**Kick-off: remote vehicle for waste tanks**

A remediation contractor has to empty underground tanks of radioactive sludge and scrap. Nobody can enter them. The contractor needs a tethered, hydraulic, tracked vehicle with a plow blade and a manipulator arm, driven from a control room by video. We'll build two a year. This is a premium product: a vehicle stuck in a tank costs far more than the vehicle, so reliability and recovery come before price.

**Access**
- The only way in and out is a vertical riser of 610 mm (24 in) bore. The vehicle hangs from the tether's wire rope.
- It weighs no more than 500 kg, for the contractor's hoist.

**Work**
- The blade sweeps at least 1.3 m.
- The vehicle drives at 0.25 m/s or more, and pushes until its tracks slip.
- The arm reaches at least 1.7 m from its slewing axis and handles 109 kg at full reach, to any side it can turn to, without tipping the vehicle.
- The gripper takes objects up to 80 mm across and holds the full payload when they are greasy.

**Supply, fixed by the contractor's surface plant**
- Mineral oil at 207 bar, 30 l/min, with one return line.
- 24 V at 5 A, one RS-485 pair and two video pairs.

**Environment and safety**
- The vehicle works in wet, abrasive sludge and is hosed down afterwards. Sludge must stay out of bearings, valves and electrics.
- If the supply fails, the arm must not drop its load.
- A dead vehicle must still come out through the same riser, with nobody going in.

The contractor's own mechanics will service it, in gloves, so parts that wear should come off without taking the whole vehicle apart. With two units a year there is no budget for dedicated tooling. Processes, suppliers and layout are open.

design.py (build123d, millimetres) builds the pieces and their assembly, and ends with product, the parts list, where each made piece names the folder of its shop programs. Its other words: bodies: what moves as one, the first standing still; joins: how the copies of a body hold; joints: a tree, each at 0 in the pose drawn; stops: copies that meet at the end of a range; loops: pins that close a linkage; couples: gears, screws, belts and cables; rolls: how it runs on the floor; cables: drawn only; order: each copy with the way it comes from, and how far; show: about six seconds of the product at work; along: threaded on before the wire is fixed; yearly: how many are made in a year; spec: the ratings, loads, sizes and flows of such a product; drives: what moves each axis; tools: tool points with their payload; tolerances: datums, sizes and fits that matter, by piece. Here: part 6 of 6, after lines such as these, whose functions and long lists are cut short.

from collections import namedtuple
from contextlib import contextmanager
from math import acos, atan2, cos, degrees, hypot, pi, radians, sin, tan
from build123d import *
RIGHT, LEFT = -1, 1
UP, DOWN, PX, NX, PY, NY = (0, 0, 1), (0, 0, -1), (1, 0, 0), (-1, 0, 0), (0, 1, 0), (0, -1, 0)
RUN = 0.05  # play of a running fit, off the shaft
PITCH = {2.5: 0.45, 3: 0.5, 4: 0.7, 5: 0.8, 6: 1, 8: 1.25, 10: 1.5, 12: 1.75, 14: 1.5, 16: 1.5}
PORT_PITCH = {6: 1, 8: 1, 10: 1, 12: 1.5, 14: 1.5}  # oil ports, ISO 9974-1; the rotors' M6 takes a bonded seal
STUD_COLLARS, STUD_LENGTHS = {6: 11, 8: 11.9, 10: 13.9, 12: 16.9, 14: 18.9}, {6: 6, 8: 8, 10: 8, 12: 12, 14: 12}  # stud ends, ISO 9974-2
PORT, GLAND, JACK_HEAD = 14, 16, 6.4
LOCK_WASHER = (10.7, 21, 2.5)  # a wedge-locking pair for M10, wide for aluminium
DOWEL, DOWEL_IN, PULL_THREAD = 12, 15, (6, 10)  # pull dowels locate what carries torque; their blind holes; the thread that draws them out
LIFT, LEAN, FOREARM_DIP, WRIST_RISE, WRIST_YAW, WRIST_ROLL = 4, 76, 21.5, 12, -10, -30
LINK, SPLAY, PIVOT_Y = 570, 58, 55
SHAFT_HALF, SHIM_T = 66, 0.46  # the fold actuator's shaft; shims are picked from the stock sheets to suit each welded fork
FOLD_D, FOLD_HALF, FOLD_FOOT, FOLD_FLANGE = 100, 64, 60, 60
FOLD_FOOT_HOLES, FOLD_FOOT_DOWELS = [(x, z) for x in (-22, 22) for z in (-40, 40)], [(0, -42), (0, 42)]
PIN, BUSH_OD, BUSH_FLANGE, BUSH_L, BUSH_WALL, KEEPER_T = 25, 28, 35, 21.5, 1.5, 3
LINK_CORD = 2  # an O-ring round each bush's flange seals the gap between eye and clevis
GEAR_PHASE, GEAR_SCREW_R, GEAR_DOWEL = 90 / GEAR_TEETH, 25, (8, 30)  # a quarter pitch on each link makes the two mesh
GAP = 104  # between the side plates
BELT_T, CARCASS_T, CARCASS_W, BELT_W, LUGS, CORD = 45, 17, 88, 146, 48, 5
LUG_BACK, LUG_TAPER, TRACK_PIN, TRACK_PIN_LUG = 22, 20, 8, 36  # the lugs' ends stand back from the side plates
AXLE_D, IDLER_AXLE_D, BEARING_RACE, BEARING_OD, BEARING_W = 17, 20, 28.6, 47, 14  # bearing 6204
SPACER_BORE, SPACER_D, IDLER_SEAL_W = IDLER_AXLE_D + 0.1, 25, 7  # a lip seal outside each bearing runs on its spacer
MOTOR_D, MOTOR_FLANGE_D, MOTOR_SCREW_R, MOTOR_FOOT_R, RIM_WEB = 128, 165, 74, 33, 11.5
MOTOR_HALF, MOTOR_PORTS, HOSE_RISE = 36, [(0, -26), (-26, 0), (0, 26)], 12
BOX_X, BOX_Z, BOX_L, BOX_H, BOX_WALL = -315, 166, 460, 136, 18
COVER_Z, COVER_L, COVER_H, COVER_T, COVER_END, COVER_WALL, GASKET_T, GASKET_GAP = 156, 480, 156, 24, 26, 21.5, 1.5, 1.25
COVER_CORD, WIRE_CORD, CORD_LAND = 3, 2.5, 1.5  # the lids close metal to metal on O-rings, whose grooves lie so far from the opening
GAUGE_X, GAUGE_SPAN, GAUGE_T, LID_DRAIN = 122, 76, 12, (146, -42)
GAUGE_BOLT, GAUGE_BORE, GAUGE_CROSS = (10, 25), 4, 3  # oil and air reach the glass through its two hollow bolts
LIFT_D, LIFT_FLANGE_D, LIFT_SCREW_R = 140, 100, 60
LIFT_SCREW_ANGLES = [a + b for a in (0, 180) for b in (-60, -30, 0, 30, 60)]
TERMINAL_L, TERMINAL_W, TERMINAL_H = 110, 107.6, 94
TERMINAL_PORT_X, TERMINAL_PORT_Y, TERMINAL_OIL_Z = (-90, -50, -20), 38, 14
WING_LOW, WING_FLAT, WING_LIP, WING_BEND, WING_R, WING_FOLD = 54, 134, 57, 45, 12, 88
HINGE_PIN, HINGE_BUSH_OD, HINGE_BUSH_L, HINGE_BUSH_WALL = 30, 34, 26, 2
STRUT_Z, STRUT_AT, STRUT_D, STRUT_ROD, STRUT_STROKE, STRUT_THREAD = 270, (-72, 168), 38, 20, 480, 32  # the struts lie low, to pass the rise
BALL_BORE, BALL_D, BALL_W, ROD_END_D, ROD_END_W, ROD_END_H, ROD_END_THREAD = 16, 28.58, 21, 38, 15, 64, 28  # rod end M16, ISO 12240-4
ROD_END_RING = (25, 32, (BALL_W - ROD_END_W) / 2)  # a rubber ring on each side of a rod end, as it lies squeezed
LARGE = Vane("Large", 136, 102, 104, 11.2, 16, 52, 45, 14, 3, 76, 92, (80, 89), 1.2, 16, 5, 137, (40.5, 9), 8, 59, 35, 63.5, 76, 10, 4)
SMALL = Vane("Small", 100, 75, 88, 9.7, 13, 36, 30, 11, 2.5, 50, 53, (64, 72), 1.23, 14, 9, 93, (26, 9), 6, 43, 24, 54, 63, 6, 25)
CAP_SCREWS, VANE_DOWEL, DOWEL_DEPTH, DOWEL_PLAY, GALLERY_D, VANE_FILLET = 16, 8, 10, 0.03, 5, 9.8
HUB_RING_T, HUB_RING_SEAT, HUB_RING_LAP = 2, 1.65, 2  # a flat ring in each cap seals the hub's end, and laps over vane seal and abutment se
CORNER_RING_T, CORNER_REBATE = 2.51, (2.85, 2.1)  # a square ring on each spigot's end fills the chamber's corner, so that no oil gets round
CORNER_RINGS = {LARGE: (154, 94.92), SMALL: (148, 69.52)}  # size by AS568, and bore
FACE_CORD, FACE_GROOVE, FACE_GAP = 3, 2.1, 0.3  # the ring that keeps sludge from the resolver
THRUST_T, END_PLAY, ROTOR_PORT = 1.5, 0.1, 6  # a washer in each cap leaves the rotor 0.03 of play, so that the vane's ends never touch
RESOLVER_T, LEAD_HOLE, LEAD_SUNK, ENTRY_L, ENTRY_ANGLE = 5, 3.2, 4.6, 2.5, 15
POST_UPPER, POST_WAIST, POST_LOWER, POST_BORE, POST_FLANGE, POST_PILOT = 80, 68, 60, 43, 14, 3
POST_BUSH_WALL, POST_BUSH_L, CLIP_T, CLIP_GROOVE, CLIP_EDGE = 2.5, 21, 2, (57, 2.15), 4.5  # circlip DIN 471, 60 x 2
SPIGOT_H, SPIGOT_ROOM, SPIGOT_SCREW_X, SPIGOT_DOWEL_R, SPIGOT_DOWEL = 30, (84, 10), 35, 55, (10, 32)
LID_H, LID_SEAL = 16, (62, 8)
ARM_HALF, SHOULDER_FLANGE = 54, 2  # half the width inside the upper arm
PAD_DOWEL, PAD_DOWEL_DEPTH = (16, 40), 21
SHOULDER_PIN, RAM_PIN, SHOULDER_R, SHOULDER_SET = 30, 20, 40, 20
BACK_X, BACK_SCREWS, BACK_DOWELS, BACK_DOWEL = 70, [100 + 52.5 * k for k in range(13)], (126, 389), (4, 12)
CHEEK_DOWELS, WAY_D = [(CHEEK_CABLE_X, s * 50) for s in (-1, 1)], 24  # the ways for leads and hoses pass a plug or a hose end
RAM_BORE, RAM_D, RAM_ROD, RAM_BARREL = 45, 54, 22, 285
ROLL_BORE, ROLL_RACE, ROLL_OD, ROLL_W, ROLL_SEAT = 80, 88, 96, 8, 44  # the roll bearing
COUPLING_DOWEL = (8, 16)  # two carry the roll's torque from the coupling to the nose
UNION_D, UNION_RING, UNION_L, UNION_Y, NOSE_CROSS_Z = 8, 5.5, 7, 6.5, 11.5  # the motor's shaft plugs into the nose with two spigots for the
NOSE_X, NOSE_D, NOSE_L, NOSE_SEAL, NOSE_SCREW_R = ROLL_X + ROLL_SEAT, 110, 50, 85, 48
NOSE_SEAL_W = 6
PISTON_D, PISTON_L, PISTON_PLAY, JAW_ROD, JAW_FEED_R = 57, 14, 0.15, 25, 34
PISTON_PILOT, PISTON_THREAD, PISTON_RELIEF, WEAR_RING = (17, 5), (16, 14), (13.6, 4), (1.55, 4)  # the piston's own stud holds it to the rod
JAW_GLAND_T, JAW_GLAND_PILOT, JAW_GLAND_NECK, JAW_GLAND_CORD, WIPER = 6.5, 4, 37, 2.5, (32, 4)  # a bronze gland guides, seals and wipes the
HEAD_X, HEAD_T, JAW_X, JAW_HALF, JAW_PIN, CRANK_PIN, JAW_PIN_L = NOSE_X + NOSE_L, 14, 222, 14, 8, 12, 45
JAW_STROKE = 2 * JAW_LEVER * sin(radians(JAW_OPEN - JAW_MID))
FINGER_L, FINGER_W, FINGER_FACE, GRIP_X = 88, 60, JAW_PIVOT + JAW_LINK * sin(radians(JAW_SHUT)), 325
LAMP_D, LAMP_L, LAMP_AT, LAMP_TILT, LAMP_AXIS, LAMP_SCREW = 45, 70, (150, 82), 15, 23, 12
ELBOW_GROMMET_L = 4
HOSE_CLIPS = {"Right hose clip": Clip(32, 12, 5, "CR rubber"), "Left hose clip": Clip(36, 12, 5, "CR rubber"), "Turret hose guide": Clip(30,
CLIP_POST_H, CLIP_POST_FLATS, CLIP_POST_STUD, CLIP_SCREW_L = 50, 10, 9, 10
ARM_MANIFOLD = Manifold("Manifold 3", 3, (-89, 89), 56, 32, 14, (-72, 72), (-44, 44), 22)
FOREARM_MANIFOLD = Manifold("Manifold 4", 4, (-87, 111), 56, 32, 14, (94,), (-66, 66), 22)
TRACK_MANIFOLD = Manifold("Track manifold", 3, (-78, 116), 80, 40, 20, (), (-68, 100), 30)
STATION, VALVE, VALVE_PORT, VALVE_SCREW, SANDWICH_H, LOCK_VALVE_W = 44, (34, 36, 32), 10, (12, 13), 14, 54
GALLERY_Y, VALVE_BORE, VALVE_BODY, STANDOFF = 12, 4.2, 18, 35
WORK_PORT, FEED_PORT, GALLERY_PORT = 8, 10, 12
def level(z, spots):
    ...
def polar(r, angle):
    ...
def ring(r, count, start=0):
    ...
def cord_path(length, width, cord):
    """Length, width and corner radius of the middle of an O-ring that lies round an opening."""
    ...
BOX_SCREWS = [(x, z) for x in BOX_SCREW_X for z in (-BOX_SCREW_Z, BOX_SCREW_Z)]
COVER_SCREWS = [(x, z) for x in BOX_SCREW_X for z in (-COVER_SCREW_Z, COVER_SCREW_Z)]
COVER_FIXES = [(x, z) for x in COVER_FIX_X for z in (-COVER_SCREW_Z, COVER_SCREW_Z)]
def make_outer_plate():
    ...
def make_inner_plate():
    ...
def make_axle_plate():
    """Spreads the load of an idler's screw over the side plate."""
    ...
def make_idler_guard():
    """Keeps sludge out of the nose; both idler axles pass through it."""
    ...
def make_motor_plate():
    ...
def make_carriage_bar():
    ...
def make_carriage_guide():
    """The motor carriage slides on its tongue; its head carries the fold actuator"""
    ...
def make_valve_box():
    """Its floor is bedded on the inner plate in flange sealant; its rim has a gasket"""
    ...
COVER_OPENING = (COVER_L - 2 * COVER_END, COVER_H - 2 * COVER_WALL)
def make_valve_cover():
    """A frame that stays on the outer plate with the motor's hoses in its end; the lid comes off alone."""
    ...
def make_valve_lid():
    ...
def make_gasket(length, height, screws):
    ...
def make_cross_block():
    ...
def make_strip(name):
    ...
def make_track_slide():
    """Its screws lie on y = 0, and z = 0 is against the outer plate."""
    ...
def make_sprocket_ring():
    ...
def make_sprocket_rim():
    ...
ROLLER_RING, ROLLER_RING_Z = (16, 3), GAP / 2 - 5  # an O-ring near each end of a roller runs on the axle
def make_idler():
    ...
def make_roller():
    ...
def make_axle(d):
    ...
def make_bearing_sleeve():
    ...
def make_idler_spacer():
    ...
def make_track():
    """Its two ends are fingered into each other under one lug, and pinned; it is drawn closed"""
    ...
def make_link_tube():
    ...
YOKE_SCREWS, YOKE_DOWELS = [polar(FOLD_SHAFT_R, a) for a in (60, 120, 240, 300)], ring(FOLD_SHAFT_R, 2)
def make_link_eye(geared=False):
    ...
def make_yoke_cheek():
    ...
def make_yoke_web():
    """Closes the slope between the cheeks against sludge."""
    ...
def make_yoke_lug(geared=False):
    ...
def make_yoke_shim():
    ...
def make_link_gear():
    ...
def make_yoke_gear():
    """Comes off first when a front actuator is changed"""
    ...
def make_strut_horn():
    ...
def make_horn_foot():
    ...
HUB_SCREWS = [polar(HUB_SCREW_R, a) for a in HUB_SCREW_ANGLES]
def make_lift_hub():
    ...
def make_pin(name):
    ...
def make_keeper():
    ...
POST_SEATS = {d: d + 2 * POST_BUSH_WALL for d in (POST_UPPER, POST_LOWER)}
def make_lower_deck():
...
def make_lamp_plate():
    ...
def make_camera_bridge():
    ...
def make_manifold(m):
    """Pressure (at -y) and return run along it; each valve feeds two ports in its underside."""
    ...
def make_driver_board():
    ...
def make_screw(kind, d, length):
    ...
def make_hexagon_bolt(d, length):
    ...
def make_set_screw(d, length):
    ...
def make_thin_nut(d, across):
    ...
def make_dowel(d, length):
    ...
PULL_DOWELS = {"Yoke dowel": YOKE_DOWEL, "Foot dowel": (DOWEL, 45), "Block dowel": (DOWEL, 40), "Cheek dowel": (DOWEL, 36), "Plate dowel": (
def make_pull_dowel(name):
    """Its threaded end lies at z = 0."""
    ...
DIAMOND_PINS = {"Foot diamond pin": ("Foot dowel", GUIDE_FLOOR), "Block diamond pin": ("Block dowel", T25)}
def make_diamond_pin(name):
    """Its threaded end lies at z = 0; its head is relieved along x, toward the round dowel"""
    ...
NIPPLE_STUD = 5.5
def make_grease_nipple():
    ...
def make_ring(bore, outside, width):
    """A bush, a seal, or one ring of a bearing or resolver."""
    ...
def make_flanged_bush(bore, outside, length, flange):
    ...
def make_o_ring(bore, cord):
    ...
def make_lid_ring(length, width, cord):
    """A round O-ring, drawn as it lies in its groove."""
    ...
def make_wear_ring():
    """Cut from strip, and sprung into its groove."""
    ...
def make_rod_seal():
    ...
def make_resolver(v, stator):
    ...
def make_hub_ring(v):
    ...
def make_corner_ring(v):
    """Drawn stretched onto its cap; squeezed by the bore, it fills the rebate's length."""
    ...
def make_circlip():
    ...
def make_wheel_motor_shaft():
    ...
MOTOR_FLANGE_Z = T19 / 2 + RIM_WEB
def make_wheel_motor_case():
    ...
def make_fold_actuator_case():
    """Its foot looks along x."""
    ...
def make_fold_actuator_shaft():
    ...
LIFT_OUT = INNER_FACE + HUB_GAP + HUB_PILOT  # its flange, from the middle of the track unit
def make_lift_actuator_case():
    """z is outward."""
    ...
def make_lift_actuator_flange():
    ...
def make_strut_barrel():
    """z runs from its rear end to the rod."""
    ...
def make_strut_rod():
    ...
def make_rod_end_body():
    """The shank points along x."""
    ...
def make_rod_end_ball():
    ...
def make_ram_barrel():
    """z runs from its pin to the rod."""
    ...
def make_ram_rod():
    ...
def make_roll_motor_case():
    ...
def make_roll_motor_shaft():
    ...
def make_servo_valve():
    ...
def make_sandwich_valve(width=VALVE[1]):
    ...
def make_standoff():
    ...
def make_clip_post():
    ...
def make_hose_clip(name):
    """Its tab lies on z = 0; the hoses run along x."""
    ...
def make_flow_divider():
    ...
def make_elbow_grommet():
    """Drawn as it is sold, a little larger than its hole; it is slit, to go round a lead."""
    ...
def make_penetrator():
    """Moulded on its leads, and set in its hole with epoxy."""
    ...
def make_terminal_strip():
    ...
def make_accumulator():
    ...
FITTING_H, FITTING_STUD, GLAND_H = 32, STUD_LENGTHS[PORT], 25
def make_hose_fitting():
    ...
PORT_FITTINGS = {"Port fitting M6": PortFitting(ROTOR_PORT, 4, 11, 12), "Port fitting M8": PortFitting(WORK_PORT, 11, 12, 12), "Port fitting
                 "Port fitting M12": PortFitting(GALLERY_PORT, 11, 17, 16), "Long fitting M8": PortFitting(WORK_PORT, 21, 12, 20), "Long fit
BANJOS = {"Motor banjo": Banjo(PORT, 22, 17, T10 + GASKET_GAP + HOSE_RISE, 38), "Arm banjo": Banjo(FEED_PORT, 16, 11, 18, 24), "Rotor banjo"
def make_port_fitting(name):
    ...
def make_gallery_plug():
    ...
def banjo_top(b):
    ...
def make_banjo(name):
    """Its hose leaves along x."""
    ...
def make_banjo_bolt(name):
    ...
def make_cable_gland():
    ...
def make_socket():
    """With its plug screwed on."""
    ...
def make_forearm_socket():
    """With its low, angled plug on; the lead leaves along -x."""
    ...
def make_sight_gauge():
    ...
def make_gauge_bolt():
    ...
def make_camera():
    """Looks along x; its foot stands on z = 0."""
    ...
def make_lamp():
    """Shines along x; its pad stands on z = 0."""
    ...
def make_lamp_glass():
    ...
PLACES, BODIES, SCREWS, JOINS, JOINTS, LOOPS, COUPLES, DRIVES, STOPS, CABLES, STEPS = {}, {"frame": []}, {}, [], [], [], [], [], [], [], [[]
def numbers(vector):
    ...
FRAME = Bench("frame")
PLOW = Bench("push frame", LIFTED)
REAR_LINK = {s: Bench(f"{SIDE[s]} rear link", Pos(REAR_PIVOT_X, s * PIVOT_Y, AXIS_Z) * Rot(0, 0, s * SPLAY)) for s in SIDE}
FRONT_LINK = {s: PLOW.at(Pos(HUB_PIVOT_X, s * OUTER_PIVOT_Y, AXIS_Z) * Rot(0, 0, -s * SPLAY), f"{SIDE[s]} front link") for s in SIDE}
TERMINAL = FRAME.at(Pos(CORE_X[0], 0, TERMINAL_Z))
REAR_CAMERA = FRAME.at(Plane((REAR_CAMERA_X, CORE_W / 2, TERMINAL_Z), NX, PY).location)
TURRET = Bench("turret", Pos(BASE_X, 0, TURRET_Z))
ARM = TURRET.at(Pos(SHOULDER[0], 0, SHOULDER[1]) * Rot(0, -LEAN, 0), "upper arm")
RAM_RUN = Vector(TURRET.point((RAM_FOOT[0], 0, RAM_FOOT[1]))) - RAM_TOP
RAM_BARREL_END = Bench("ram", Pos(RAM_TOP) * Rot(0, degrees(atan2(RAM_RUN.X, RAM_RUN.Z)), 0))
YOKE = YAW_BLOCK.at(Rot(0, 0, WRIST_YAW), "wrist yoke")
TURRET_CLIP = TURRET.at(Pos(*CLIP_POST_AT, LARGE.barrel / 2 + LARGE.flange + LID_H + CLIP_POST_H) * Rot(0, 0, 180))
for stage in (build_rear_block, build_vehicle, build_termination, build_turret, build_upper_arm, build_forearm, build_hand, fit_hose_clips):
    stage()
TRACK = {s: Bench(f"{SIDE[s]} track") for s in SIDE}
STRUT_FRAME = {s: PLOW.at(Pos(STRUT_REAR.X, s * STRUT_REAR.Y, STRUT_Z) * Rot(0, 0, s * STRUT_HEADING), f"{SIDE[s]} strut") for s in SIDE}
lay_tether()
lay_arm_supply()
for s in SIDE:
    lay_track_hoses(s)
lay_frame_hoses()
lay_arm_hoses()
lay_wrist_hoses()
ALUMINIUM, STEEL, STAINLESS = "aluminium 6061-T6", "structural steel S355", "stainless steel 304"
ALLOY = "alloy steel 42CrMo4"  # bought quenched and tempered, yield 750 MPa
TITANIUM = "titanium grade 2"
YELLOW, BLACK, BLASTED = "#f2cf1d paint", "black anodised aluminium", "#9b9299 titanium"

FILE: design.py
MADE = {
    (ALUMINIUM, YELLOW): ["Outer plate", "Inner plate", "Idler guard", "Motor plate", "Carriage bar", "Carriage guide", "Valve box", "Valve cover", "Valve lid", "Cross block", "Sprocket rim"],
    ("aluminium 7075-T6", YELLOW): ["Lift hub"],
    (ALUMINIUM, BLACK): ["Termination", "Wire lid", "Track manifold", "Manifold 3", "Manifold 4", "Lamp plate", "Camera bridge"],
    (STEEL, YELLOW): ["Link tube", "Link eye", "Gear eye", "Yoke cheek", "Yoke web", "Yoke lug", "Gear lug", "Strut horn", "Lower deck", "Rear core", "Upper deck", "Front block", "Push beam", "Push brace",
                      "Hinge post", "Hinge lug", "Right wing", "Left wing", "Knuckle", "Wing gusset", "Wing rib", "Root rib", "Strut post"],
    (STEEL, "blackened steel"): ["Axle plate"],
    (STAINLESS, "stainless steel"): ["Idler", "Idler axle", "Axle", "Idler spacer", "Bearing sleeve", "Keeper", "Yoke shim", "Bail sleeve", "Bail spacer"],
    (TITANIUM, BLASTED): ["Turret", "Turret lid", "Large end cap", "Small end cap", "Large abutment", "Small abutment", "Right shoulder plate", "Left shoulder plate", "Arm plate",
                          "Arm back", "Arm front", "Arm box", "Hose guard", "Elbow cover", "Shaft cap", "Port cap", "Forearm", "Forearm cover", "Hose skid", "Yaw block", "Wrist block", "Wrist housing", "Nose",
                          "Finger"],
    (ALLOY, "#9b9299 steel"): ["Jaw head", "Elbow cheek", "Pitch cheek", "Yaw plate"],
    (ALLOY, "steel"): ["Rear pin", "Hub pin", "Hinge pin", "Cross pin", "Shoulder pin", "Ram pin", "Strut stud", "Bail bar", "Kingpost", "Base socket", "Base quill", "Base spigot",
                       "Base rotor", "Large rotor", "Small rotor", "Roll coupling", "Jaw piston", "Jaw rod", "Jaw crank", "Jaw link", *DIAMOND_PINS],
    (ALLOY, "blackened steel"): ["Link gear", "Yoke gear"],
    ("phosphor bronze", "bronze"): ["Jaw gland"],
    ("steel C45", "blackened steel"): ["Sprocket ring"],
    ("acetal (POM)", "black plastic"): ["Roller", "Wear strip", "Skid strip", "Track slide", "Large thrust washer", "Small thrust washer"],
    ("rubber NBR", "black rubber"): ["Box gasket", "Cover gasket", "Arm gasket", "Forearm gasket", "Cap grommet"],
    ("TPU", "blue plastic"): ["Large vane seal", "Small vane seal", "Large abutment seal", "Small abutment seal"],
    ("FR4", "green"): ["Driver board"],
}


def bought(name, material, finish, grams, threads=()):
    return {"bought": name, "material": material, "finish": finish, "grams": grams, **({"threads": list(threads)} if threads else {})}


def threads(points, d, depth, way=UP, male=False, pitch=None):
    return [{"male": male, "d": d, "pitch": pitch or PITCH[d], "from": numbers(p), "to": numbers(Vector(p) - Vector(way) * depth)} for p in points]


def stud(d, length, start=0, pitch=None):
    return threads([(0, 0, -start)], d, length, male=True, pitch=pitch)


def both_faces(z, spots, d, depth):
    return threads(level(z, spots), d, depth) + threads(level(-z, spots), d, depth, DOWN)


def dowel_entry(d, length):
    return bought(f"hardened dowel pin {d} m6 x {length}, steel, ISO 8734", "hardened steel, 60 HRC", "steel", round(d * d * length / 162, 1))


def pull_dowel_entry(d, length):
    name = f"hardened dowel pin {d} m6 x {length} with pull thread M{PULL_THREAD[0]}, steel, DIN 7979 (ISO 8735)"
    return bought(name, "hardened steel, 60 HRC", "steel", round(d * d * length / 162 - 2, 1), threads([(0, 0, 0)], *PULL_THREAD))


def lid_ring_entry(length, width, cord):
    x, y, r = cord_path(length, width, cord)
    round_it = 2 * (x + y) - (8 - 2 * pi) * r
    return bought(f"O-ring of {cord} mm cord, {round_it:.0f} mm round, vulcanised, NBR 70", "rubber NBR", "black rubber", round(round_it * cord**2 / 1000, 1))


def screw_entry(kind, d, length):
    """Cap screws are class 12.9, the others 10.9; each is set with thread locker, or with thread sealant where oil is behind it."""
    if kind == "Low":
        return bought(f"low head socket screw DIN 7984 M{d}x{length}", "steel", "zinc steel", round(d * d * (length + 1.3 * d) / 160, 1), stud(d, length))
    standard = {"Cap": "ISO4762", "Button": "ISO7380", "Hexagon": "ISO4017", "Set": "ISO4026"}[kind]
    finish = {("Button", 8, 40): YELLOW, ("Button", 8, 55): YELLOW, ("Button", 8, 25): "blackened steel"}.get((kind, d, length), "zinc steel")
    return {"bought": f"{standard} M{d}x{length}", "finish": finish}


TRACK_MOTOR = "hydraulic wheel motor 160 cc, 207 bar, 420 Nm, fixed shaft, high-pressure shaft seal for 50 bar in the case"
FOLD_ACTUATOR = "hydraulic rotary actuator, single vane, with potted resolver, 207 bar, 650 Nm"
LIFT_ACTUATOR = "hydraulic rotary actuator, flange mounted, with potted resolver, 207 bar, 1150 Nm"
STRUT = f"hydraulic cylinder 28/{STRUT_ROD} x {STRUT_STROKE} with stroke transducer, both ports at the rear, 207 bar"
RAM = f"hydraulic cylinder {RAM_BORE}/{RAM_ROD} x 195, bushed eyes with lip seals, 207 bar"
ROLL_MOTOR = "hydraulic gerotor motor 60 cc with two-way rotary union, 207 bar, 190 Nm"
ROLL_BEARING = "crossed roller bearing 80 x 96 x 8, 11 kN"
IDLER_BEARING = f"sealed stainless ball bearing W 6204-2RS, {IDLER_AXLE_D} x {BEARING_OD} x {BEARING_W}, 6.5 kN static"
ROD_END, ROD_END_PITCH = "spherical rod end ISO 12240-4, female M16, bore 16, 28.5 kN", 2
BOUGHT = {
    "Track": bought(f"pin-jointed rubber track {BELT_W} x 66 x {LUGS} with steel cords", "rubber", "black rubber", 12800),
    "Track pin": bought(f"joining pin {TRACK_PIN} x {CARCASS_W} of the rubber track", "stainless steel", "stainless steel", 34),
    "Track motor shaft": bought(TRACK_MOTOR, "steel", "blackened steel", 2500, both_faces(GAP / 2, ring(MOTOR_FOOT_R, 4, 45), 8, 14) + threads(level(GAP / 2, MOTOR_PORTS), PORT, 14)),
    "Track motor case": bought(TRACK_MOTOR, "steel", "blackened steel", 6500, threads(level(MOTOR_HALF, ring(MOTOR_SCREW_R, 5)), 8, MOTOR_HALF - MOTOR_FLANGE_Z)),
    "Fold actuator case": bought(FOLD_ACTUATOR, "steel", "black paint", 4300, threads([(FOLD_FOOT, y, z) for y, z in FOLD_FOOT_HOLES], 10, 20, PX)),
    "Fold actuator shaft": bought(FOLD_ACTUATOR, "steel", "steel", 2400, both_faces(SHAFT_HALF, YOKE_SCREWS, 8, 18)),
    "Lift actuator case": bought(LIFT_ACTUATOR, "steel", "black paint", 8000, threads([(*polar(LIFT_SCREW_R, a), GAP / 2) for a in LIFT_SCREW_ANGLES], 8, 18)),
    "Lift actuator flange": bought(LIFT_ACTUATOR, "steel", "steel", 2600, threads(level(-LIFT_OUT, HUB_SCREWS), 8, 18, DOWN)),
    "Strut barrel": bought(STRUT, "steel", YELLOW, 3400, stud(BALL_BORE, STRUT_THREAD, pitch=ROD_END_PITCH)),
    "Strut rod": bought(STRUT, "steel", "chrome", 1500, stud(BALL_BORE, STRUT_THREAD, -STRUT_THREAD, ROD_END_PITCH)),
    "Rod end body": bought(ROD_END, "zinc steel", "zinc steel", 157, threads([(ROD_END_H, 0, 0)], BALL_BORE, ROD_END_THREAD, PX, pitch=ROD_END_PITCH)),
    "Rod end ball": bought(ROD_END, "bearing steel", "chrome", 53),
    "Ram barrel": bought(RAM, "titanium", BLASTED, 1900),
    "Ram rod": bought(RAM, "steel", "chrome", 1100),
    "Roll motor case": bought(ROLL_MOTOR, "steel", "blackened steel", 1700, threads(level(0, ROLL_MOTOR_SCREWS), 6, 15, DOWN)),
    "Roll motor shaft": bought(ROLL_MOTOR, "steel", "steel", 380),
    "Upper post bush": bought(f"flanged composite bush {POST_UPPER} x {POST_SEATS[POST_UPPER]} x {POST_BUSH_L}", "tin-plated steel", "tin-plated steel", 125),
    "Lower post bush": bought(f"flanged composite bush {POST_LOWER} x {POST_SEATS[POST_LOWER]} x {POST_BUSH_L}", "tin-plated steel", "tin-plated steel", 100),
    "Circlip": bought("shaft circlip DIN 471 60 x 2, groove 57 x 2.15", "spring steel", "blackened steel", 13.3) | {"flexible": True},
    "Lid seal": bought(f"rotary shaft seal {LARGE.journal} x {LID_SEAL[0]} x {LID_SEAL[1]}, nbr", "rubber NBR", "black rubber", 18),
    "Roll bearing outer ring": bought(ROLL_BEARING, "bearing steel", "steel", 60),
    "Roll bearing inner ring": bought(ROLL_BEARING, "bearing steel", "steel", 50),
    "Bearing outer ring": bought(IDLER_BEARING, "stainless steel", "stainless steel", 68),
    "Bearing inner ring": bought(IDLER_BEARING, "stainless steel", "stainless steel", 36),
    "Idler seal": bought(f"rotary shaft seal {SPACER_D} x {BEARING_OD} x {IDLER_SEAL_W}, type AS, nbr", "rubber NBR", "black rubber", 16),  # packed with grease
    "Grease nipple": bought("straight cone-head grease nipple with M6 stud, to DIN 71412", "zinc steel", "zinc steel", 3.1, stud(6, NIPPLE_STUD)),
    "Lock washer": bought("wedge-locking washer pair for M10, {} x {} x {}".format(*LOCK_WASHER), "hardened steel", "zinc steel", 4.5),
    "Link bush": bought("flanged composite bush 25 x 28 x 21.5", "tin-plated steel", "tin-plated steel", 24),
    "Link O-ring": {"bought": f"ORING {BUSH_FLANGE}x{LINK_CORD}"},
    "Roller O-ring": {"bought": "ORING {}x{}".format(*ROLLER_RING)},
    "Rod end ring": bought("soft rubber ring 25 x 32 x 3.5, NBR", "rubber NBR", "black rubber", 1.3),
    "Hinge bush": bought("flanged composite bush 30 x 34 x 26", "tin-plated steel", "tin-plated steel", 46),
    "Shoulder bush": bought("flanged composite bush 30 x 34 x 11", "tin-plated steel", "tin-plated steel", 25),  # ordered cut down from the stock length of 16
    "Nose seal": bought("rotary shaft seal 85 x 95 x 6, nbr", "rubber NBR", "black rubber", 14),
    "Rod seal": bought("hydraulic rod seal 25 x 33 x 5, polyurethane u-cup, 400 bar", "polyurethane 93 shore a", "blue", 1.75),
    "Rod wiper": bought(f"metal-cased rod wiper {JAW_ROD} x {WIPER[0]} x {WIPER[1]}", "polyurethane rubber", "blue plastic", 3),
    "Wear ring": bought(f"piston guide ring for a {PISTON_D} mm bore, strip {WEAR_RING[1]} x {WEAR_RING[0]}, ISO 10766", "PTFE", "brown plastic", 2.4) | {"flexible": True},
    "Cover O-ring": lid_ring_entry(*COVER_OPENING, COVER_CORD),
    "Wire O-ring": lid_ring_entry(*WIRE_OPENING, WIRE_CORD),
    # The O-rings that hold oil pressure are NBR, 90 Shore A
    "Gland O-ring": {"bought": f"ORING {GLAND_RING}x{JAW_GLAND_CORD}"},
    "Head O-ring": {"bought": f"ORING {HEAD_RING}x3"},
    "Union O-ring": {"bought": f"ORING {UNION_RING}x1.5"},
    "Piston O-ring": {"bought": f"ORING {PISTON_D - 5}x3"},
    "Jaw pin": dowel_entry(JAW_PIN, JAW_PIN_L),
    "Crank pin": dowel_entry(CRANK_PIN, JAW_PIN_L),
    "Spigot dowel": dowel_entry(*SPIGOT_DOWEL),
    "Pad dowel": dowel_entry(*PAD_DOWEL),
    "Back dowel": dowel_entry(*BACK_DOWEL),
    **{name: pull_dowel_entry(*size) for name, size in PULL_DOWELS.items()},
    "Gear dowel": dowel_entry(*GEAR_DOWEL),
    "Coupling dowel": dowel_entry(*COUPLING_DOWEL),
    "Lock nut": {"bought": "ISO4035 M16"},
    "Gauge nut": {"bought": "ISO4035 M10"},
    "Servo valve": bought("four-way servo valve, closed centre, with port seals, 207 bar, 15 l/min, 24 V 50 mA", "steel", "blackened steel", 190),
    "Float valve": bought("sandwich valve with port seals: opens both ports to return when supply pressure is lost; cross-port reliefs at 210 bar", "steel", "zinc steel", 120),
    "Lift valve": bought("sandwich valve with port seals: opens both ports to return by 0.5 mm orifices when supply pressure is lost; cross-port reliefs at 210 bar", "steel", "zinc steel", 120),
    "Fold valve": bought("sandwich valve with port seals: two poppet checks that supply pressure holds open, cross-port reliefs at 210 bar, and a detented bypass by 0.5 mm orifices "
                         "from port A (folding) to return and from port B to the supply line, set by 25 bar in the return and reset by supply pressure", "steel", "zinc steel", 190),
    "Lock valve": bought("sandwich valve with port seals: two poppet checks that supply pressure holds open, reliefs at 230 bar, and a detented bypass from both ports to return "
                         "by 0.5 mm orifices, set by 20 bar in the return and reset by supply pressure", "steel", "zinc steel", 190),
    "Gallery plug": bought("screw plug DIN 908 M12x1.5 with bonded seal", "steel", "zinc steel", 13, stud(GALLERY_PORT, 12, pitch=PORT_PITCH[GALLERY_PORT])),
    "Standoff": bought("male-female hexagon standoff M3 x 35 + 6, 5.5 across flats, brass", "brass", "brass", 7, stud(3, 6) + threads([(0, 0, STANDOFF)], 3, 8)),
    "Clip post": bought(f"male-female hexagon standoff M6 x {CLIP_POST_H} + {CLIP_POST_STUD}, {CLIP_POST_FLATS} across flats, stainless", "stainless steel", "stainless steel", 34,
                        stud(6, CLIP_POST_STUD) + threads([(0, 0, CLIP_POST_H)], 6, CLIP_SCREW_L)),
    **{name: bought(f"P-clip {c.bore} x {c.band} for M{c.screw}, stainless band lined with {c.lining}", "stainless steel", "black rubber", round(c.bore * c.band / 24)) for name, c in HOSE_CLIPS.items()},
    **{f"Clip screw M{d} with thread lock": screw_entry("Button", d, CLIP_SCREW_L) for d in (5, 6)},
    "Flow divider": bought("hydraulic volumetric flow divider, four sealed pistons of 40 cc on one rod, with return gallery and 210 bar reliefs", "aluminium", "black anodised aluminium", 1800),
    "Penetrator": bought("moulded multi-core bulkhead penetrator for an 18 mm hole, IP68", "polyurethane", "black plastic", 12),
    "Elbow grommet": bought(f"slit rubber grommet sleeve for a {WAY_D} mm hole, {ELBOW_GROMMET_L} long", "rubber NBR", "black rubber", 0.6),
    "Accumulator": bought("hydraulic diaphragm accumulator 0.075 l, 250 bar, M14x1.5 stud port", "steel", "black paint", 700, stud(PORT, FITTING_STUD)),
    "Hose fitting": bought("hydraulic hose fitting M14x1.5, DN6, straight", "stainless steel", "stainless steel", 55, stud(PORT, FITTING_STUD)),
    "Cable gland": {"bought": f"GLAND M{GLAND}"},
    "Tether socket": bought("sealed power inlet socket with plug, keyed, 8 poles, M16x1.5, supply 24 V 10 A", "stainless steel", "stainless steel", 45, stud(GLAND, 8)),
    "Branch socket": bought("sealed socket with plug, keyed, 6 poles, M16x1.5, 24 V 6 A", "stainless steel", "stainless steel", 45, stud(GLAND, 8)),
    "Forearm socket": bought("sealed socket with low angled plug, keyed, 6 poles, M16x1.5, 24 V 6 A", "stainless steel", "stainless steel", 35, stud(GLAND, 8)),
    "Terminal strip": bought("screw terminal block, 8 poles at 8 mm, 2.5 mm2, 24 A", "nylon", "white plastic", 20),
    "Sight gauge": bought("oil level gauge, 76 mm centres, M10", "aluminium", "aluminium", 70),

    "Gauge bolt": bought("banjo bolt M{} of the oil level gauge, {} long, with its seals".format(*GAUGE_BOLT), "steel", "zinc steel", 24, stud(GAUGE_BOLT[0], GAUGE_BOLT[1] - GAUGE_T, GAUGE_T)),
    "Camera": bought("sealed colour camera, 24 V 3 W", "aluminium", "black paint", 600),
    "Lamp": bought("sealed halogen lamp, 24 V 35 W", "aluminium", "black paint", 180, threads([(s * LAMP_SCREW, 0, 0) for s in (-1, 1)], 5, 10, DOWN)),
    "Lamp glass": bought("sealed halogen lamp, 24 V 35 W", "glass", "#fff1dc plastic", 9),
    **{name: screw_entry(*size) for name, size in SCREWS.items()},
}
for name, f in PORT_FITTINGS.items():
    size, pitch, seal = f"M{f.thread}x{PORT_PITCH[f.thread]:g}", PORT_PITCH[f.thread], "with bonded seal" if f.thread == ROTOR_PORT else "ISO 9974"
    BOUGHT[name] = bought(f"hydraulic hose fitting {size}, straight, with a neck of {f.neck} mm, {seal}", "stainless steel", "stainless steel", round(f.flats**2 * (f.neck + f.end) / 180),
                          stud(f.thread, STUD_LENGTHS[f.thread], pitch=pitch))
for name, b in BANJOS.items():
    size, pitch = f"M{b.thread}x{PORT_PITCH[b.thread]:g}", PORT_PITCH[b.thread]
    BOUGHT[name] = bought(f"hydraulic banjo hose end for {size}, {'microbore' if b.thread == ROTOR_PORT else 'long collar'}, with bonded seals", "stainless steel", "stainless steel", round(b.eye**3 / 150))
    BOUGHT[f"{name} bolt"] = bought(f"banjo bolt {size}", "stainless steel", "stainless steel", round(b.eye**3 / 240), stud(b.thread, STUD_LENGTHS[b.thread], banjo_top(b), pitch))
for v in (LARGE, SMALL):
    resolver = f"frameless potted resolver {v.journal} x {v.recess} x {RESOLVER_T}, 7 V 5 kHz"
    BOUGHT |= {
        f"{v.name} journal bush": bought(f"filament-wound composite bush {v.journal} x {v.journal + 4} x {v.bush}, 140 MPa oscillating", "glass fibre epoxy", "black plastic", round(v.journal * v.bush / 80, 1)),
        f"{v.name} corner ring": bought("square-section sealing ring, AS568 size {}, {} x {}, 90 Shore A".format(*CORNER_RINGS[v], CORNER_RING_T), "polyurethane rubber", "blue plastic", round(v.bore / 44, 1)),
        f"{v.name} journal O-ring": {"bought": f"ORING {journal_ring_bore(v)}x{v.cord}"},
        f"{v.name} face O-ring": {"bought": f"ORING {v.face_ring}x{FACE_CORD}"},
        f"{v.name} hub ring": bought(f"flat sealing ring {v.journal} x {v.hub + 2 * HUB_RING_LAP} x {HUB_RING_T}, 93 Shore A", "polyurethane rubber", "blue plastic", round(v.hub**2 / 1300, 1)),
        f"{v.name} dowel": dowel_entry(VANE_DOWEL, dowel_length(v)),
        f"{v.name} resolver stator": bought(resolver, "steel", "copper", round((v.recess**2 - v.journal**2) / 65)),
        f"{v.name} resolver rotor": bought(resolver, "steel", "steel", round((v.recess**2 - v.journal**2) / 80)),
    }
PIECES = {name: {"folder": name.lower().replace(" ", "_"), "material": material, "finish": finish} for (material, finish), names in MADE.items() for name in names}
PIECES["Horn foot"] = PIECES["Strut horn"] | {"folder": "horn_foot"}
PIECES["Jaw piston"]["threads"] = stud(*PISTON_THREAD, -STUD_END)
PIECES["Jaw rod"]["threads"] = threads([(0, 0, ROD_PILOT_Z)], PISTON_THREAD[0], ROD_THREAD, DOWN)


PICK = {"roll": 400, "base": -65, "shoulder": -34, "elbow": 16, "wrist pitch": -40, "wrist yaw": 10, "wrist roll": 120, "plow lift": 12}
# The wings are all but shut before the frame's last 8 degrees, so the struts pass inside the tracks
FOLDED = {"roll": 400, "fold": SPLAY, "right wing": WING_FOLD, "left wing": WING_FOLD, "plow lift": -LIFT, "jaw": JAW_STROKE}
# With the arm laid forward and its wrist sunk between the struts, it passes the 610 mm (24 in) riser
STOW = FOLDED | {"shoulder": -75, "elbow": 104.5, "wrist pitch": -26, "wrist yaw": -WRIST_YAW, "wrist roll": -WRIST_ROLL}


def stance(seconds, joints):
    return {"move": {d["joint"]: 0 for d in DRIVES if not d["joint"].endswith("drive")} | joints, "seconds": seconds}


def copies(piece, shape):
    return [place * shape for place in PLACES[piece]]


if __name__ == "__main__":
    assembly = Compound(children=[
        *copies("Lower deck", make_lower_deck()),  # Lower deck
        *copies("Rear core", make_rear_core()),  # Rear core
        *copies("Link tube", make_link_tube()),  # Link tube
        *copies("Link eye", make_link_eye()),  # Link eye
        *copies("Gear eye", make_link_eye(geared=True)),  # Gear eye
        *copies("Yoke cheek", make_yoke_cheek()),  # Yoke cheek
        *copies("Yoke lug", make_yoke_lug()),  # Yoke lug
        *copies("Gear lug", make_yoke_lug(geared=True)),  # Gear lug
        *copies("Yoke shim", make_yoke_shim()),  # Yoke shim
        *copies("Yoke web", make_yoke_web()),  # Yoke web
        *copies("Link gear", make_link_gear()),  # Link gear
        *copies("Yoke gear", make_yoke_gear()),  # Yoke gear
        *copies("Upper deck", make_upper_deck()),  # Upper deck
        *copies("Rear pin", make_pin("Rear pin")),  # Rear pin
        *copies("Keeper", make_keeper()),  # Keeper
        *copies("Inner plate", make_inner_plate()),  # Inner plate
        *copies("Carriage guide", make_carriage_guide()),  # Carriage guide
        *copies("Valve box", make_valve_box()),  # Valve box
        *copies("Cross block", make_cross_block()),  # Cross block
        *copies("Idler guard", make_idler_guard()),  # Idler guard
        *copies("Idler axle", make_axle(IDLER_AXLE_D)),  # Idler axle
        *copies("Axle", make_axle(AXLE_D)),  # Axle
        *copies("Axle plate", make_axle_plate()),  # Axle plate
        *copies("Track manifold", make_manifold(TRACK_MANIFOLD)),  # Track manifold
        *copies("Manifold 3", make_manifold(ARM_MANIFOLD)),  # Manifold 3
        *copies("Driver board", make_driver_board()),  # Driver board
        *copies("Wear strip", make_strip("Wear strip")),  # Wear strip
        *copies("Skid strip", make_strip("Skid strip")),  # Skid strip
        *copies("Track slide", make_track_slide()),  # Track slide
        *copies("Idler spacer", make_idler_spacer()),  # Idler spacer
        *copies("Idler", make_idler()),  # Idler
        *copies("Bearing sleeve", make_bearing_sleeve()),  # Bearing sleeve
        *copies("Roller", make_roller()),  # Roller
        *copies("Box gasket", make_gasket(BOX_L, BOX_H, BOX_SCREWS)),  # Box gasket
        *copies("Outer plate", make_outer_plate()),  # Outer plate
        *copies("Sprocket rim", make_sprocket_rim()),  # Sprocket rim
        *copies("Sprocket ring", make_sprocket_ring()),  # Sprocket ring
        *copies("Motor plate", make_motor_plate()),  # Motor plate
        *copies("Carriage bar", make_carriage_bar()),  # Carriage bar
        *copies("Cover gasket", make_gasket(COVER_L, COVER_H, COVER_SCREWS + COVER_FIXES)),  # Cover gasket
        *copies("Valve cover", make_valve_cover()),  # Valve cover
        *copies("Valve lid", make_valve_lid()),  # Valve lid
        *copies("Lift hub", make_lift_hub()),  # Lift hub
        *copies("Strut horn", make_strut_horn()),  # Strut horn
        *copies("Horn foot", make_horn_foot()),  # Horn foot
        *copies("Hub pin", make_pin("Hub pin")),  # Hub pin
        *copies("Front block", make_front_block()),  # Front block
        *copies("Push beam", make_push_beam()),  # Push beam
        *copies("Push brace", make_push_brace()),  # Push brace
        *copies("Hinge post", make_hinge_post()),  # Hinge post
        *copies("Hinge lug", make_hinge_lug()),  # Hinge lug
        *copies("Right wing", make_wing(RIGHT)),  # Right wing
        *copies("Knuckle", make_knuckle()),  # Knuckle
        *copies("Wing rib", make_wing_rib()),  # Wing rib
        *copies("Root rib", make_root_rib()),  # Root rib
        *copies("Wing gusset", make_wing_gusset()),  # Wing gusset
        *copies("Strut post", make_strut_post()),  # Strut post
        *copies("Strut stud", make_strut_stud()),  # Strut stud
        *copies("Left wing", make_wing(LEFT)),  # Left wing
        *copies("Hinge pin", make_pin("Hinge pin")),  # Hinge pin
        *copies("Termination", make_termination()),  # Termination
        *copies("Wire lid", make_wire_lid()),  # Wire lid
        *copies("Bail bar", make_bail_bar()),  # Bail bar
        *copies("Bail sleeve", make_bail_sleeve()),  # Bail sleeve
        *copies("Bail spacer", make_bail_spacer()),  # Bail spacer
        *copies("Cross pin", make_pin("Cross pin")),  # Cross pin
        *copies("Base spigot", make_base_spigot()),  # Base spigot
        *copies("Base socket", make_base_socket()),  # Base socket
        *copies("Base quill", make_base_quill()),  # Base quill
        *copies("Kingpost", make_kingpost()),  # Kingpost
        *copies("Turret", make_turret()),  # Turret
        *copies("Large rotor", make_rotor("Large rotor")),  # Large rotor
        *copies("Base rotor", make_rotor("Base rotor")),  # Base rotor
        *copies("Large vane seal", make_vane_seal(LARGE)),  # Large vane seal
        *copies("Large abutment", make_abutment(LARGE)),  # Large abutment
        *copies("Large abutment seal", make_abutment_seal(LARGE)),  # Large abutment seal
        *copies("Large end cap", make_end_cap(LARGE)),  # Large end cap
        *copies("Large thrust washer", make_thrust_washer(LARGE)),  # Large thrust washer
        *copies("Turret lid", make_turret_lid()),  # Turret lid
        *copies("Right shoulder plate", make_shoulder_plate(RIGHT)),  # Right shoulder plate
        *copies("Left shoulder plate", make_shoulder_plate(LEFT)),  # Left shoulder plate
        *copies("Arm box", make_arm_box()),  # Arm box
        *copies("Arm plate", make_arm_plate()),  # Arm plate
        *copies("Arm back", make_arm_back()),  # Arm back
        *copies("Arm front", make_arm_front()),  # Arm front
        *copies("Arm gasket", make_arm_gasket()),  # Arm gasket
        *copies("Shoulder pin", make_shaft("Shoulder pin")),  # Shoulder pin
        *copies("Ram pin", make_shaft("Ram pin")),  # Ram pin
        *copies("Shaft cap", make_shaft_cap()),  # Shaft cap
        *copies("Port cap", make_shaft_cap(notched=True)),  # Port cap
        *copies("Cap grommet", make_cap_grommet()),  # Cap grommet
        *copies("Hose guard", make_hose_guard()),  # Hose guard
        *copies("Forearm", make_forearm()),  # Forearm
        *copies("Small rotor", make_rotor("Small rotor")),  # Small rotor
        *copies("Small vane seal", make_vane_seal(SMALL)),  # Small vane seal
        *copies("Small abutment", make_abutment(SMALL)),  # Small abutment
        *copies("Small abutment seal", make_abutment_seal(SMALL)),  # Small abutment seal
        *copies("Small end cap", make_end_cap(SMALL)),  # Small end cap
        *copies("Small thrust washer", make_thrust_washer(SMALL)),  # Small thrust washer
        *copies("Manifold 4", make_manifold(FOREARM_MANIFOLD)),  # Manifold 4
        *copies("Forearm cover", make_forearm_cover()),  # Forearm cover
        *copies("Forearm gasket", make_forearm_cover(gasket=True)),  # Forearm gasket
        *copies("Hose skid", make_hose_skid()),  # Hose skid
        *copies("Elbow cheek", make_elbow_cheek()),  # Elbow cheek
        *copies("Elbow cover", make_elbow_cover()),  # Elbow cover
        *copies("Yaw block", make_yaw_block()),  # Yaw block
        *copies("Pitch cheek", make_pitch_cheek()),  # Pitch cheek
        *copies("Wrist block", make_wrist_block()),  # Wrist block
        *copies("Wrist housing", make_wrist_housing()),  # Wrist housing
        *copies("Nose", make_nose()),  # Nose
        *copies("Roll coupling", make_roll_coupling()),  # Roll coupling
        *copies("Yaw plate", make_yaw_plate()),  # Yaw plate
        *copies("Jaw head", make_jaw_head()),  # Jaw head
        *copies("Jaw gland", make_jaw_gland()),  # Jaw gland
        *copies("Jaw rod", make_jaw_rod()),  # Jaw rod
        *copies("Jaw piston", make_jaw_piston()),  # Jaw piston
        *copies("Finger", make_finger()),  # Finger
        *copies("Jaw crank", make_jaw_crank()),  # Jaw crank
        *copies("Jaw link", make_jaw_link()),  # Jaw link
        *copies("Foot diamond pin", make_diamond_pin("Foot diamond pin")),  # Foot diamond pin
        *copies("Block diamond pin", make_diamond_pin("Block diamond pin")),  # Block diamond pin
        *copies("Lamp plate", make_lamp_plate()),  # Lamp plate
        *copies("Camera bridge", make_camera_bridge()),  # Camera bridge
        *copies("Camera", make_camera()),  # Camera
        *copies("Link bush", make_flanged_bush(PIN, BUSH_OD, BUSH_L, BUSH_FLANGE)),  # Link bush
        *copies("Link O-ring", make_o_ring(BUSH_FLANGE, LINK_CORD)),  # Link O-ring
        *copies("Fold actuator case", make_fold_actuator_case()),  # Fold actuator case
        *copies("Fold actuator shaft", make_fold_actuator_shaft()),  # Fold actuator shaft
        *copies("Hose fitting", make_hose_fitting()),  # Hose fitting
        *copies("Cable gland", make_cable_gland()),  # Cable gland
        *copies("Flow divider", make_flow_divider()),  # Flow divider
        *copies("Servo valve", make_servo_valve()),  # Servo valve
        *copies("Float valve", make_sandwich_valve()),  # Float valve
        *copies("Lift valve", make_sandwich_valve()),  # Lift valve
        *copies("Fold valve", make_sandwich_valve(LOCK_VALVE_W)),  # Fold valve
        *copies("Lock valve", make_sandwich_valve(LOCK_VALVE_W)),  # Lock valve
        *copies("Gallery plug", make_gallery_plug()),  # Gallery plug
        *copies("Port fitting M6", make_port_fitting("Port fitting M6")),  # Port fitting M6
        *copies("Port fitting M8", make_port_fitting("Port fitting M8")),  # Port fitting M8
        *copies("Port fitting M10", make_port_fitting("Port fitting M10")),  # Port fitting M10
        *copies("Port fitting M12", make_port_fitting("Port fitting M12")),  # Port fitting M12
        *copies("Long fitting M8", make_port_fitting("Long fitting M8")),  # Long fitting M8
        *copies("Long fitting M14", make_port_fitting("Long fitting M14")),  # Long fitting M14
        *copies("Motor banjo", make_banjo("Motor banjo")),  # Motor banjo
        *copies("Motor banjo bolt", make_banjo_bolt("Motor banjo")),  # Motor banjo bolt
        *copies("Arm banjo", make_banjo("Arm banjo")),  # Arm banjo
        *copies("Arm banjo bolt", make_banjo_bolt("Arm banjo")),  # Arm banjo bolt
        *copies("Rotor banjo", make_banjo("Rotor banjo")),  # Rotor banjo
        *copies("Rotor banjo bolt", make_banjo_bolt("Rotor banjo")),  # Rotor banjo bolt
        *copies("Standoff", make_standoff()),  # Standoff
        *copies("Accumulator", make_accumulator()),  # Accumulator
        *copies("Lift actuator case", make_lift_actuator_case()),  # Lift actuator case
        *copies("Lift actuator flange", make_lift_actuator_flange()),  # Lift actuator flange
        *copies("Bearing outer ring", make_ring(BEARING_RACE + 2 * RUN, BEARING_OD, BEARING_W)),  # Bearing outer ring
        *copies("Bearing inner ring", make_ring(IDLER_AXLE_D, BEARING_RACE, BEARING_W)),  # Bearing inner ring
        *copies("Idler seal", make_ring(SPACER_D, BEARING_OD, IDLER_SEAL_W)),  # Idler seal
        *copies("Roller O-ring", make_o_ring(*ROLLER_RING)),  # Roller O-ring
        *copies("Grease nipple", make_grease_nipple()),  # Grease nipple
        *copies("Lock washer", make_ring(*LOCK_WASHER)),  # Lock washer
        *copies("Cover O-ring", make_lid_ring(*COVER_OPENING, COVER_CORD)),  # Cover O-ring
        *copies("Wire O-ring", make_lid_ring(*WIRE_OPENING, WIRE_CORD)),  # Wire O-ring
        *copies("Track motor shaft", make_wheel_motor_shaft()),  # Track motor shaft
        *copies("Track motor case", make_wheel_motor_case()),  # Track motor case
        *copies("Sight gauge", make_sight_gauge()),  # Sight gauge
        *copies("Gauge bolt", make_gauge_bolt()),  # Gauge bolt
        *copies("Gauge nut", make_thin_nut(10, 16)),  # Gauge nut
        *copies("Track", make_track()),  # Track
        *copies("Track pin", make_dowel(TRACK_PIN, CARCASS_W)),  # Track pin
        *copies("Hinge bush", make_flanged_bush(HINGE_PIN, HINGE_BUSH_OD, HINGE_BUSH_L, HINGE_PIN + 12)),  # Hinge bush
        *copies("Strut barrel", make_strut_barrel()),  # Strut barrel
        *copies("Strut rod", make_strut_rod()),  # Strut rod
        *copies("Rod end body", make_rod_end_body()),  # Rod end body
        *copies("Rod end ball", make_rod_end_ball()),  # Rod end ball
        *copies("Rod end ring", make_ring(*ROD_END_RING)),  # Rod end ring
        *copies("Lock nut", make_thin_nut(BALL_BORE, 24)),  # Lock nut
        *copies("Tether socket", make_socket()),  # Tether socket
        *copies("Branch socket", make_socket()),  # Branch socket
        *copies("Forearm socket", make_forearm_socket()),  # Forearm socket
        *copies("Terminal strip", make_terminal_strip()),  # Terminal strip
        *copies("Penetrator", make_penetrator()),  # Penetrator
        *copies("Spigot dowel", make_dowel(*SPIGOT_DOWEL)),  # Spigot dowel
        *copies("Pad dowel", make_dowel(*PAD_DOWEL)),  # Pad dowel
        *copies("Yoke dowel", make_pull_dowel("Yoke dowel")),  # Yoke dowel
        *copies("Foot dowel", make_pull_dowel("Foot dowel")),  # Foot dowel
        *copies("Block dowel", make_pull_dowel("Block dowel")),  # Block dowel
        *copies("Cheek dowel", make_pull_dowel("Cheek dowel")),  # Cheek dowel
        *copies("Plate dowel", make_pull_dowel("Plate dowel")),  # Plate dowel
        *copies("Back dowel", make_dowel(*BACK_DOWEL)),  # Back dowel
        *copies("Gear dowel", make_dowel(*GEAR_DOWEL)),  # Gear dowel
        *copies("Coupling dowel", make_dowel(*COUPLING_DOWEL)),  # Coupling dowel
        *copies("Upper post bush", make_flanged_bush(POST_UPPER, POST_SEATS[POST_UPPER], POST_BUSH_L, POST_UPPER + 13)),  # Upper post bush
        *copies("Lower post bush", make_flanged_bush(POST_LOWER, POST_SEATS[POST_LOWER], POST_BUSH_L, POST_LOWER + 15)),  # Lower post bush
        *copies("Circlip", make_circlip()),  # Circlip
        *copies("Lid seal", make_ring(LARGE.journal, *LID_SEAL)),  # Lid seal
        *copies("Large dowel", make_dowel(VANE_DOWEL, dowel_length(LARGE))),  # Large dowel
        *copies("Large hub ring", make_hub_ring(LARGE)),  # Large hub ring
        *copies("Large face O-ring", make_o_ring(LARGE.face_ring, FACE_CORD)),  # Large face O-ring
        *copies("Large journal bush", make_ring(LARGE.journal, LARGE.journal + 4, LARGE.bush)),  # Large journal bush
        *copies("Large corner ring", make_corner_ring(LARGE)),  # Large corner ring
        *copies("Large journal O-ring", make_o_ring(journal_ring_bore(LARGE), LARGE.cord)),  # Large journal O-ring
        *copies("Large resolver stator", make_resolver(LARGE, stator=True)),  # Large resolver stator
        *copies("Large resolver rotor", make_resolver(LARGE, stator=False)),  # Large resolver rotor
        *copies("Shoulder bush", make_flanged_bush(SHOULDER_PIN, SHOULDER_PIN + 2 * SHOULDER_FLANGE, 11, SHOULDER_PIN + 12)),  # Shoulder bush
        *copies("Ram barrel", make_ram_barrel()),  # Ram barrel
        *copies("Ram rod", make_ram_rod()),  # Ram rod
        *copies("Small resolver stator", make_resolver(SMALL, stator=True)),  # Small resolver stator
        *copies("Small resolver rotor", make_resolver(SMALL, stator=False)),  # Small resolver rotor
        *copies("Small dowel", make_dowel(VANE_DOWEL, dowel_length(SMALL))),  # Small dowel
        *copies("Small hub ring", make_hub_ring(SMALL)),  # Small hub ring
        *copies("Small face O-ring", make_o_ring(SMALL.face_ring, FACE_CORD)),  # Small face O-ring
        *copies("Small journal bush", make_ring(SMALL.journal, SMALL.journal + 4, SMALL.bush)),  # Small journal bush
        *copies("Small corner ring", make_corner_ring(SMALL)),  # Small corner ring
        *copies("Small journal O-ring", make_o_ring(journal_ring_bore(SMALL), SMALL.cord)),  # Small journal O-ring
        *copies("Elbow grommet", make_elbow_grommet()),  # Elbow grommet
        *copies("Clip post", make_clip_post()),  # Clip post
        *copies("Right hose clip", make_hose_clip("Right hose clip")),  # Right hose clip
        *copies("Left hose clip", make_hose_clip("Left hose clip")),  # Left hose clip
        *copies("Turret hose guide", make_hose_clip("Turret hose guide")),  # Turret hose guide
        *copies("Clip screw M5 with thread lock", make_screw("Button", 5, CLIP_SCREW_L)),  # Clip screw M5 with thread lock
        *copies("Clip screw M6 with thread lock", make_screw("Button", 6, CLIP_SCREW_L)),  # Clip screw M6 with thread lock
        *copies("Roll motor case", make_roll_motor_case()),  # Roll motor case
        *copies("Roll motor shaft", make_roll_motor_shaft()),  # Roll motor shaft
        *copies("Union O-ring", make_o_ring(UNION_RING, 1.5)),  # Union O-ring
        *copies("Nose seal", make_ring(NOSE_SEAL, NOSE_SEAL + 10, NOSE_SEAL_W)),  # Nose seal
        *copies("Roll bearing outer ring", make_ring(ROLL_RACE + RUN, ROLL_OD, ROLL_W)),  # Roll bearing outer ring
        *copies("Roll bearing inner ring", make_ring(ROLL_BORE, ROLL_RACE - RUN, ROLL_W)),  # Roll bearing inner ring
        *copies("Head O-ring", make_o_ring(HEAD_RING, 3)),  # Head O-ring
        *copies("Rod seal", make_rod_seal()),  # Rod seal
        *copies("Rod wiper", make_ring(JAW_ROD, *WIPER)),  # Rod wiper
        *copies("Gland O-ring", make_o_ring(GLAND_RING, JAW_GLAND_CORD)),  # Gland O-ring
        *copies("Wear ring", make_wear_ring()),  # Wear ring
        *copies("Piston O-ring", make_o_ring(PISTON_D - 5, 3)),  # Piston O-ring
        *copies("Jaw pin", make_dowel(JAW_PIN, JAW_PIN_L)),  # Jaw pin
        *copies("Crank pin", make_dowel(CRANK_PIN, JAW_PIN_L)),  # Crank pin
        *copies("Lamp", make_lamp()),  # Lamp
        *copies("Lamp glass", make_lamp_glass()),  # Lamp glass
        *copies("Button screw M4x10", make_screw("Button", 4, 10)),  # Button screw M4x10
        *copies("Button screw M4x16", make_screw("Button", 4, 16)),  # Button screw M4x16
        *copies("Button screw M5x10", make_screw("Button", 5, 10)),  # Button screw M5x10
        *copies("Button screw M5x12", make_screw("Button", 5, 12)),  # Button screw M5x12
        *copies("Button screw M5x16", make_screw("Button", 5, 16)),  # Button screw M5x16
        *copies("Button screw M5x25", make_screw("Button", 5, 25)),  # Button screw M5x25
        *copies("Button screw M6x12", make_screw("Button", 6, 12)),  # Button screw M6x12
        *copies("Button screw M6x20", make_screw("Button", 6, 20)),  # Button screw M6x20
        *copies("Button screw M6x30", make_screw("Button", 6, 30)),  # Button screw M6x30
        *copies("Button screw M8x16", make_screw("Button", 8, 16)),  # Button screw M8x16
        *copies("Button screw M8x20", make_screw("Button", 8, 20)),  # Button screw M8x20
        *copies("Button screw M8x25", make_screw("Button", 8, 25)),  # Button screw M8x25
        *copies("Button screw M8x40", make_screw("Button", 8, 40)),  # Button screw M8x40
        *copies("Button screw M8x55", make_screw("Button", 8, 55)),  # Button screw M8x55
        *copies("Button screw M10x35", make_screw("Button", 10, 35)),  # Button screw M10x35
        *copies("Cap screw M2.5x12", make_screw("Cap", 2.5, 12)),  # Cap screw M2.5x12
        *copies("Cap screw M3x6", make_screw("Cap", 3, 6)),  # Cap screw M3x6
        *copies("Cap screw M4x16", make_screw("Cap", 4, 16)),  # Cap screw M4x16
        *copies("Cap screw M4x25", make_screw("Cap", 4, 25)),  # Cap screw M4x25
        *copies("Cap screw M4x40", make_screw("Cap", 4, 40)),  # Cap screw M4x40
        *copies("Cap screw M5x12", make_screw("Cap", 5, 12)),  # Cap screw M5x12

        *copies("Cap screw M5x20", make_screw("Cap", 5, 20)),  # Cap screw M5x20
        *copies("Cap screw M5x25", make_screw("Cap", 5, 25)),  # Cap screw M5x25
        *copies("Cap screw M5x30", make_screw("Cap", 5, 30)),  # Cap screw M5x30
        *copies("Cap screw M6x20", make_screw("Cap", 6, 20)),  # Cap screw M6x20
        *copies("Cap screw M6x25", make_screw("Cap", 6, 25)),  # Cap screw M6x25
        *copies("Cap screw M6x30", make_screw("Cap", 6, 30)),  # Cap screw M6x30
        *copies("Cap screw M6x60", make_screw("Cap", 6, 60)),  # Cap screw M6x60
        *copies("Cap screw M8x25", make_screw("Cap", 8, 25)),  # Cap screw M8x25
        *copies("Cap screw M8x35", make_screw("Cap", 8, 35)),  # Cap screw M8x35
        *copies("Cap screw M8x55", make_screw("Cap", 8, 55)),  # Cap screw M8x55
        *copies("Cap screw M10x30", make_screw("Cap", 10, 30)),  # Cap screw M10x30
        *copies("Cap screw M10x50", make_screw("Cap", 10, 50)),  # Cap screw M10x50
        *copies("Cap screw M10x130", make_screw("Cap", 10, 130)),  # Cap screw M10x130
        *copies("Cap screw M12x25", make_screw("Cap", 12, 25)),  # Cap screw M12x25
        *copies("Cap screw M12x30", make_screw("Cap", 12, 30)),  # Cap screw M12x30
        *copies("Cap screw M12x35", make_screw("Cap", 12, 35)),  # Cap screw M12x35
        *copies("Cap screw M12x130", make_screw("Cap", 12, 130)),  # Cap screw M12x130
        *copies("Cap screw M12x150", make_screw("Cap", 12, 150)),  # Cap screw M12x150
        *copies("Hexagon screw M10x40", make_hexagon_bolt(10, 40)),  # Hexagon screw M10x40
        *copies("Low screw M6x16", make_screw("Low", 6, 16)),  # Low screw M6x16
        *copies("Low screw M8x20", make_screw("Low", 8, 20)),  # Low screw M8x20
        *copies("Low screw M8x25", make_screw("Low", 8, 25)),  # Low screw M8x25
        *copies("Set screw M5x6", make_set_screw(5, 6)),  # Set screw M5x6
        *copies("Set screw M6x8", make_set_screw(6, 8)),  # Set screw M6x8
        *copies("Set screw M6x10", make_set_screw(6, 10)),  # Set screw M6x10
        *copies("Set screw M6x20", make_set_screw(6, 20)),  # Set screw M6x20
    ])

product = {
    "name": "In-tank vehicle",
    "yearly": 2,
    "pieces": PIECES | BOUGHT,
    "bodies": BODIES,
    "joins": JOINS,
    "joints": JOINTS,
    "stops": STOPS,
    "loops": LOOPS,
    "couples": COUPLES,
    "drives": DRIVES,
    # The back is screwed down first; its dowel holes are then drilled and reamed through it into the arm's plates
    "tolerances": {"together": [["Arm back", "Arm plate"]]},
    "tools": [{"on": "Jaw head-1", "at": YOKE.point((GRIP_X, 0, 0)), "payload_kg": 109}],
    "rolls": {"along": [1, 0, 0], "wheels": [["right drive", "Sprocket ring-1"], ["left drive", "Sprocket ring-2"]]},
    # Supply, all by the tether: oil at 207 bar and 30 l/min; 24 V at 5 A behind the console's 6.3 A fuse, with an RS-485 pair and two video pairs.
    # The stop button is on the console: it cuts the pump and the 24 V, and vents the supply hose. The lock valves then hold the arm and the fold valve the frame, the float valves free the struts, and the lift valve lets the blade sink.
    # To recover a dead vehicle it is hung by its bail, and a hand pump puts 30 bar on the return hose. That pushes out the struts, at 20 bar latches the lock valves' bypasses, so the arm sinks until it hangs,
    # and at 25 bar latches the fold valve's, which drives the frame shut with 380 N m, to the end of its stroke.
    # A terminal strip in the termination shares the tether's poles among four sockets. The console biases the bus; the forearm's board ends it with 120 ohms.
    # Each of four boards makes 5 V, 0.2 A, and has four drivers of 0.5 A for valve coils of 50 mA, four resolver inputs and a lamp switch of 3 A; what isn't listed is spare.
    #   Right valve box, by the right socket: right track motor, flow divider and fold actuators, right strut; sensors of that side's strut, lift and two folds.
    #   Left valve box, by the left socket: left track motor, lift actuators, left strut; sensors of that side's strut, lift and two folds.
    #   Upper arm, by a rear socket and the hose guard: base, shoulder ram, elbow; resolvers of base and shoulder. Supply, bus and video go on to the forearm.
    #   Forearm, through the near elbow cover: pitch, yaw, roll, jaw; four resolvers; two lamps (35 W each); the wrist camera (3 W), on the first video pair.
    #   Rear camera (3 W), by the other rear socket, on the second video pair.
    "cables": CABLES,
    "order": STEPS[0],
    "show": [
        stance(0.8, {"roll": 400}),
        stance(0.7, {"roll": 400, "base": -65, "plow lift": 12}),
        stance(1, PICK),
        stance(0.5, PICK | {"jaw": JAW_STROKE}),
        stance(1, {"roll": 400, "base": -65, "elbow": 15, "wrist pitch": 20, "wrist yaw": 45, "jaw": JAW_STROKE, "plow lift": -LIFT, "right wing": 50, "left wing": 50}),
        stance(1.5, FOLDED),
        stance(1, STOW),
    ],
    "spec": {"grams": 454000, "volts": 24, "flows": [
        # pressure and return: from the tether's hoses through the termination to the foremost outlets
        {"of": "oil", "bar": bar, "bore": 8, "in": TERMINAL.point((15 - TERMINAL_L, s * TERMINAL_PORT_Y, TERMINAL_OIL_Z)),
         "out": TERMINAL.point((TERMINAL_PORT_X[-1], s * TERMINAL_PORT_Y, TERMINAL_H / 2 - 15))} for s, bar in ((RIGHT, 207), (LEFT, 30))]},
}
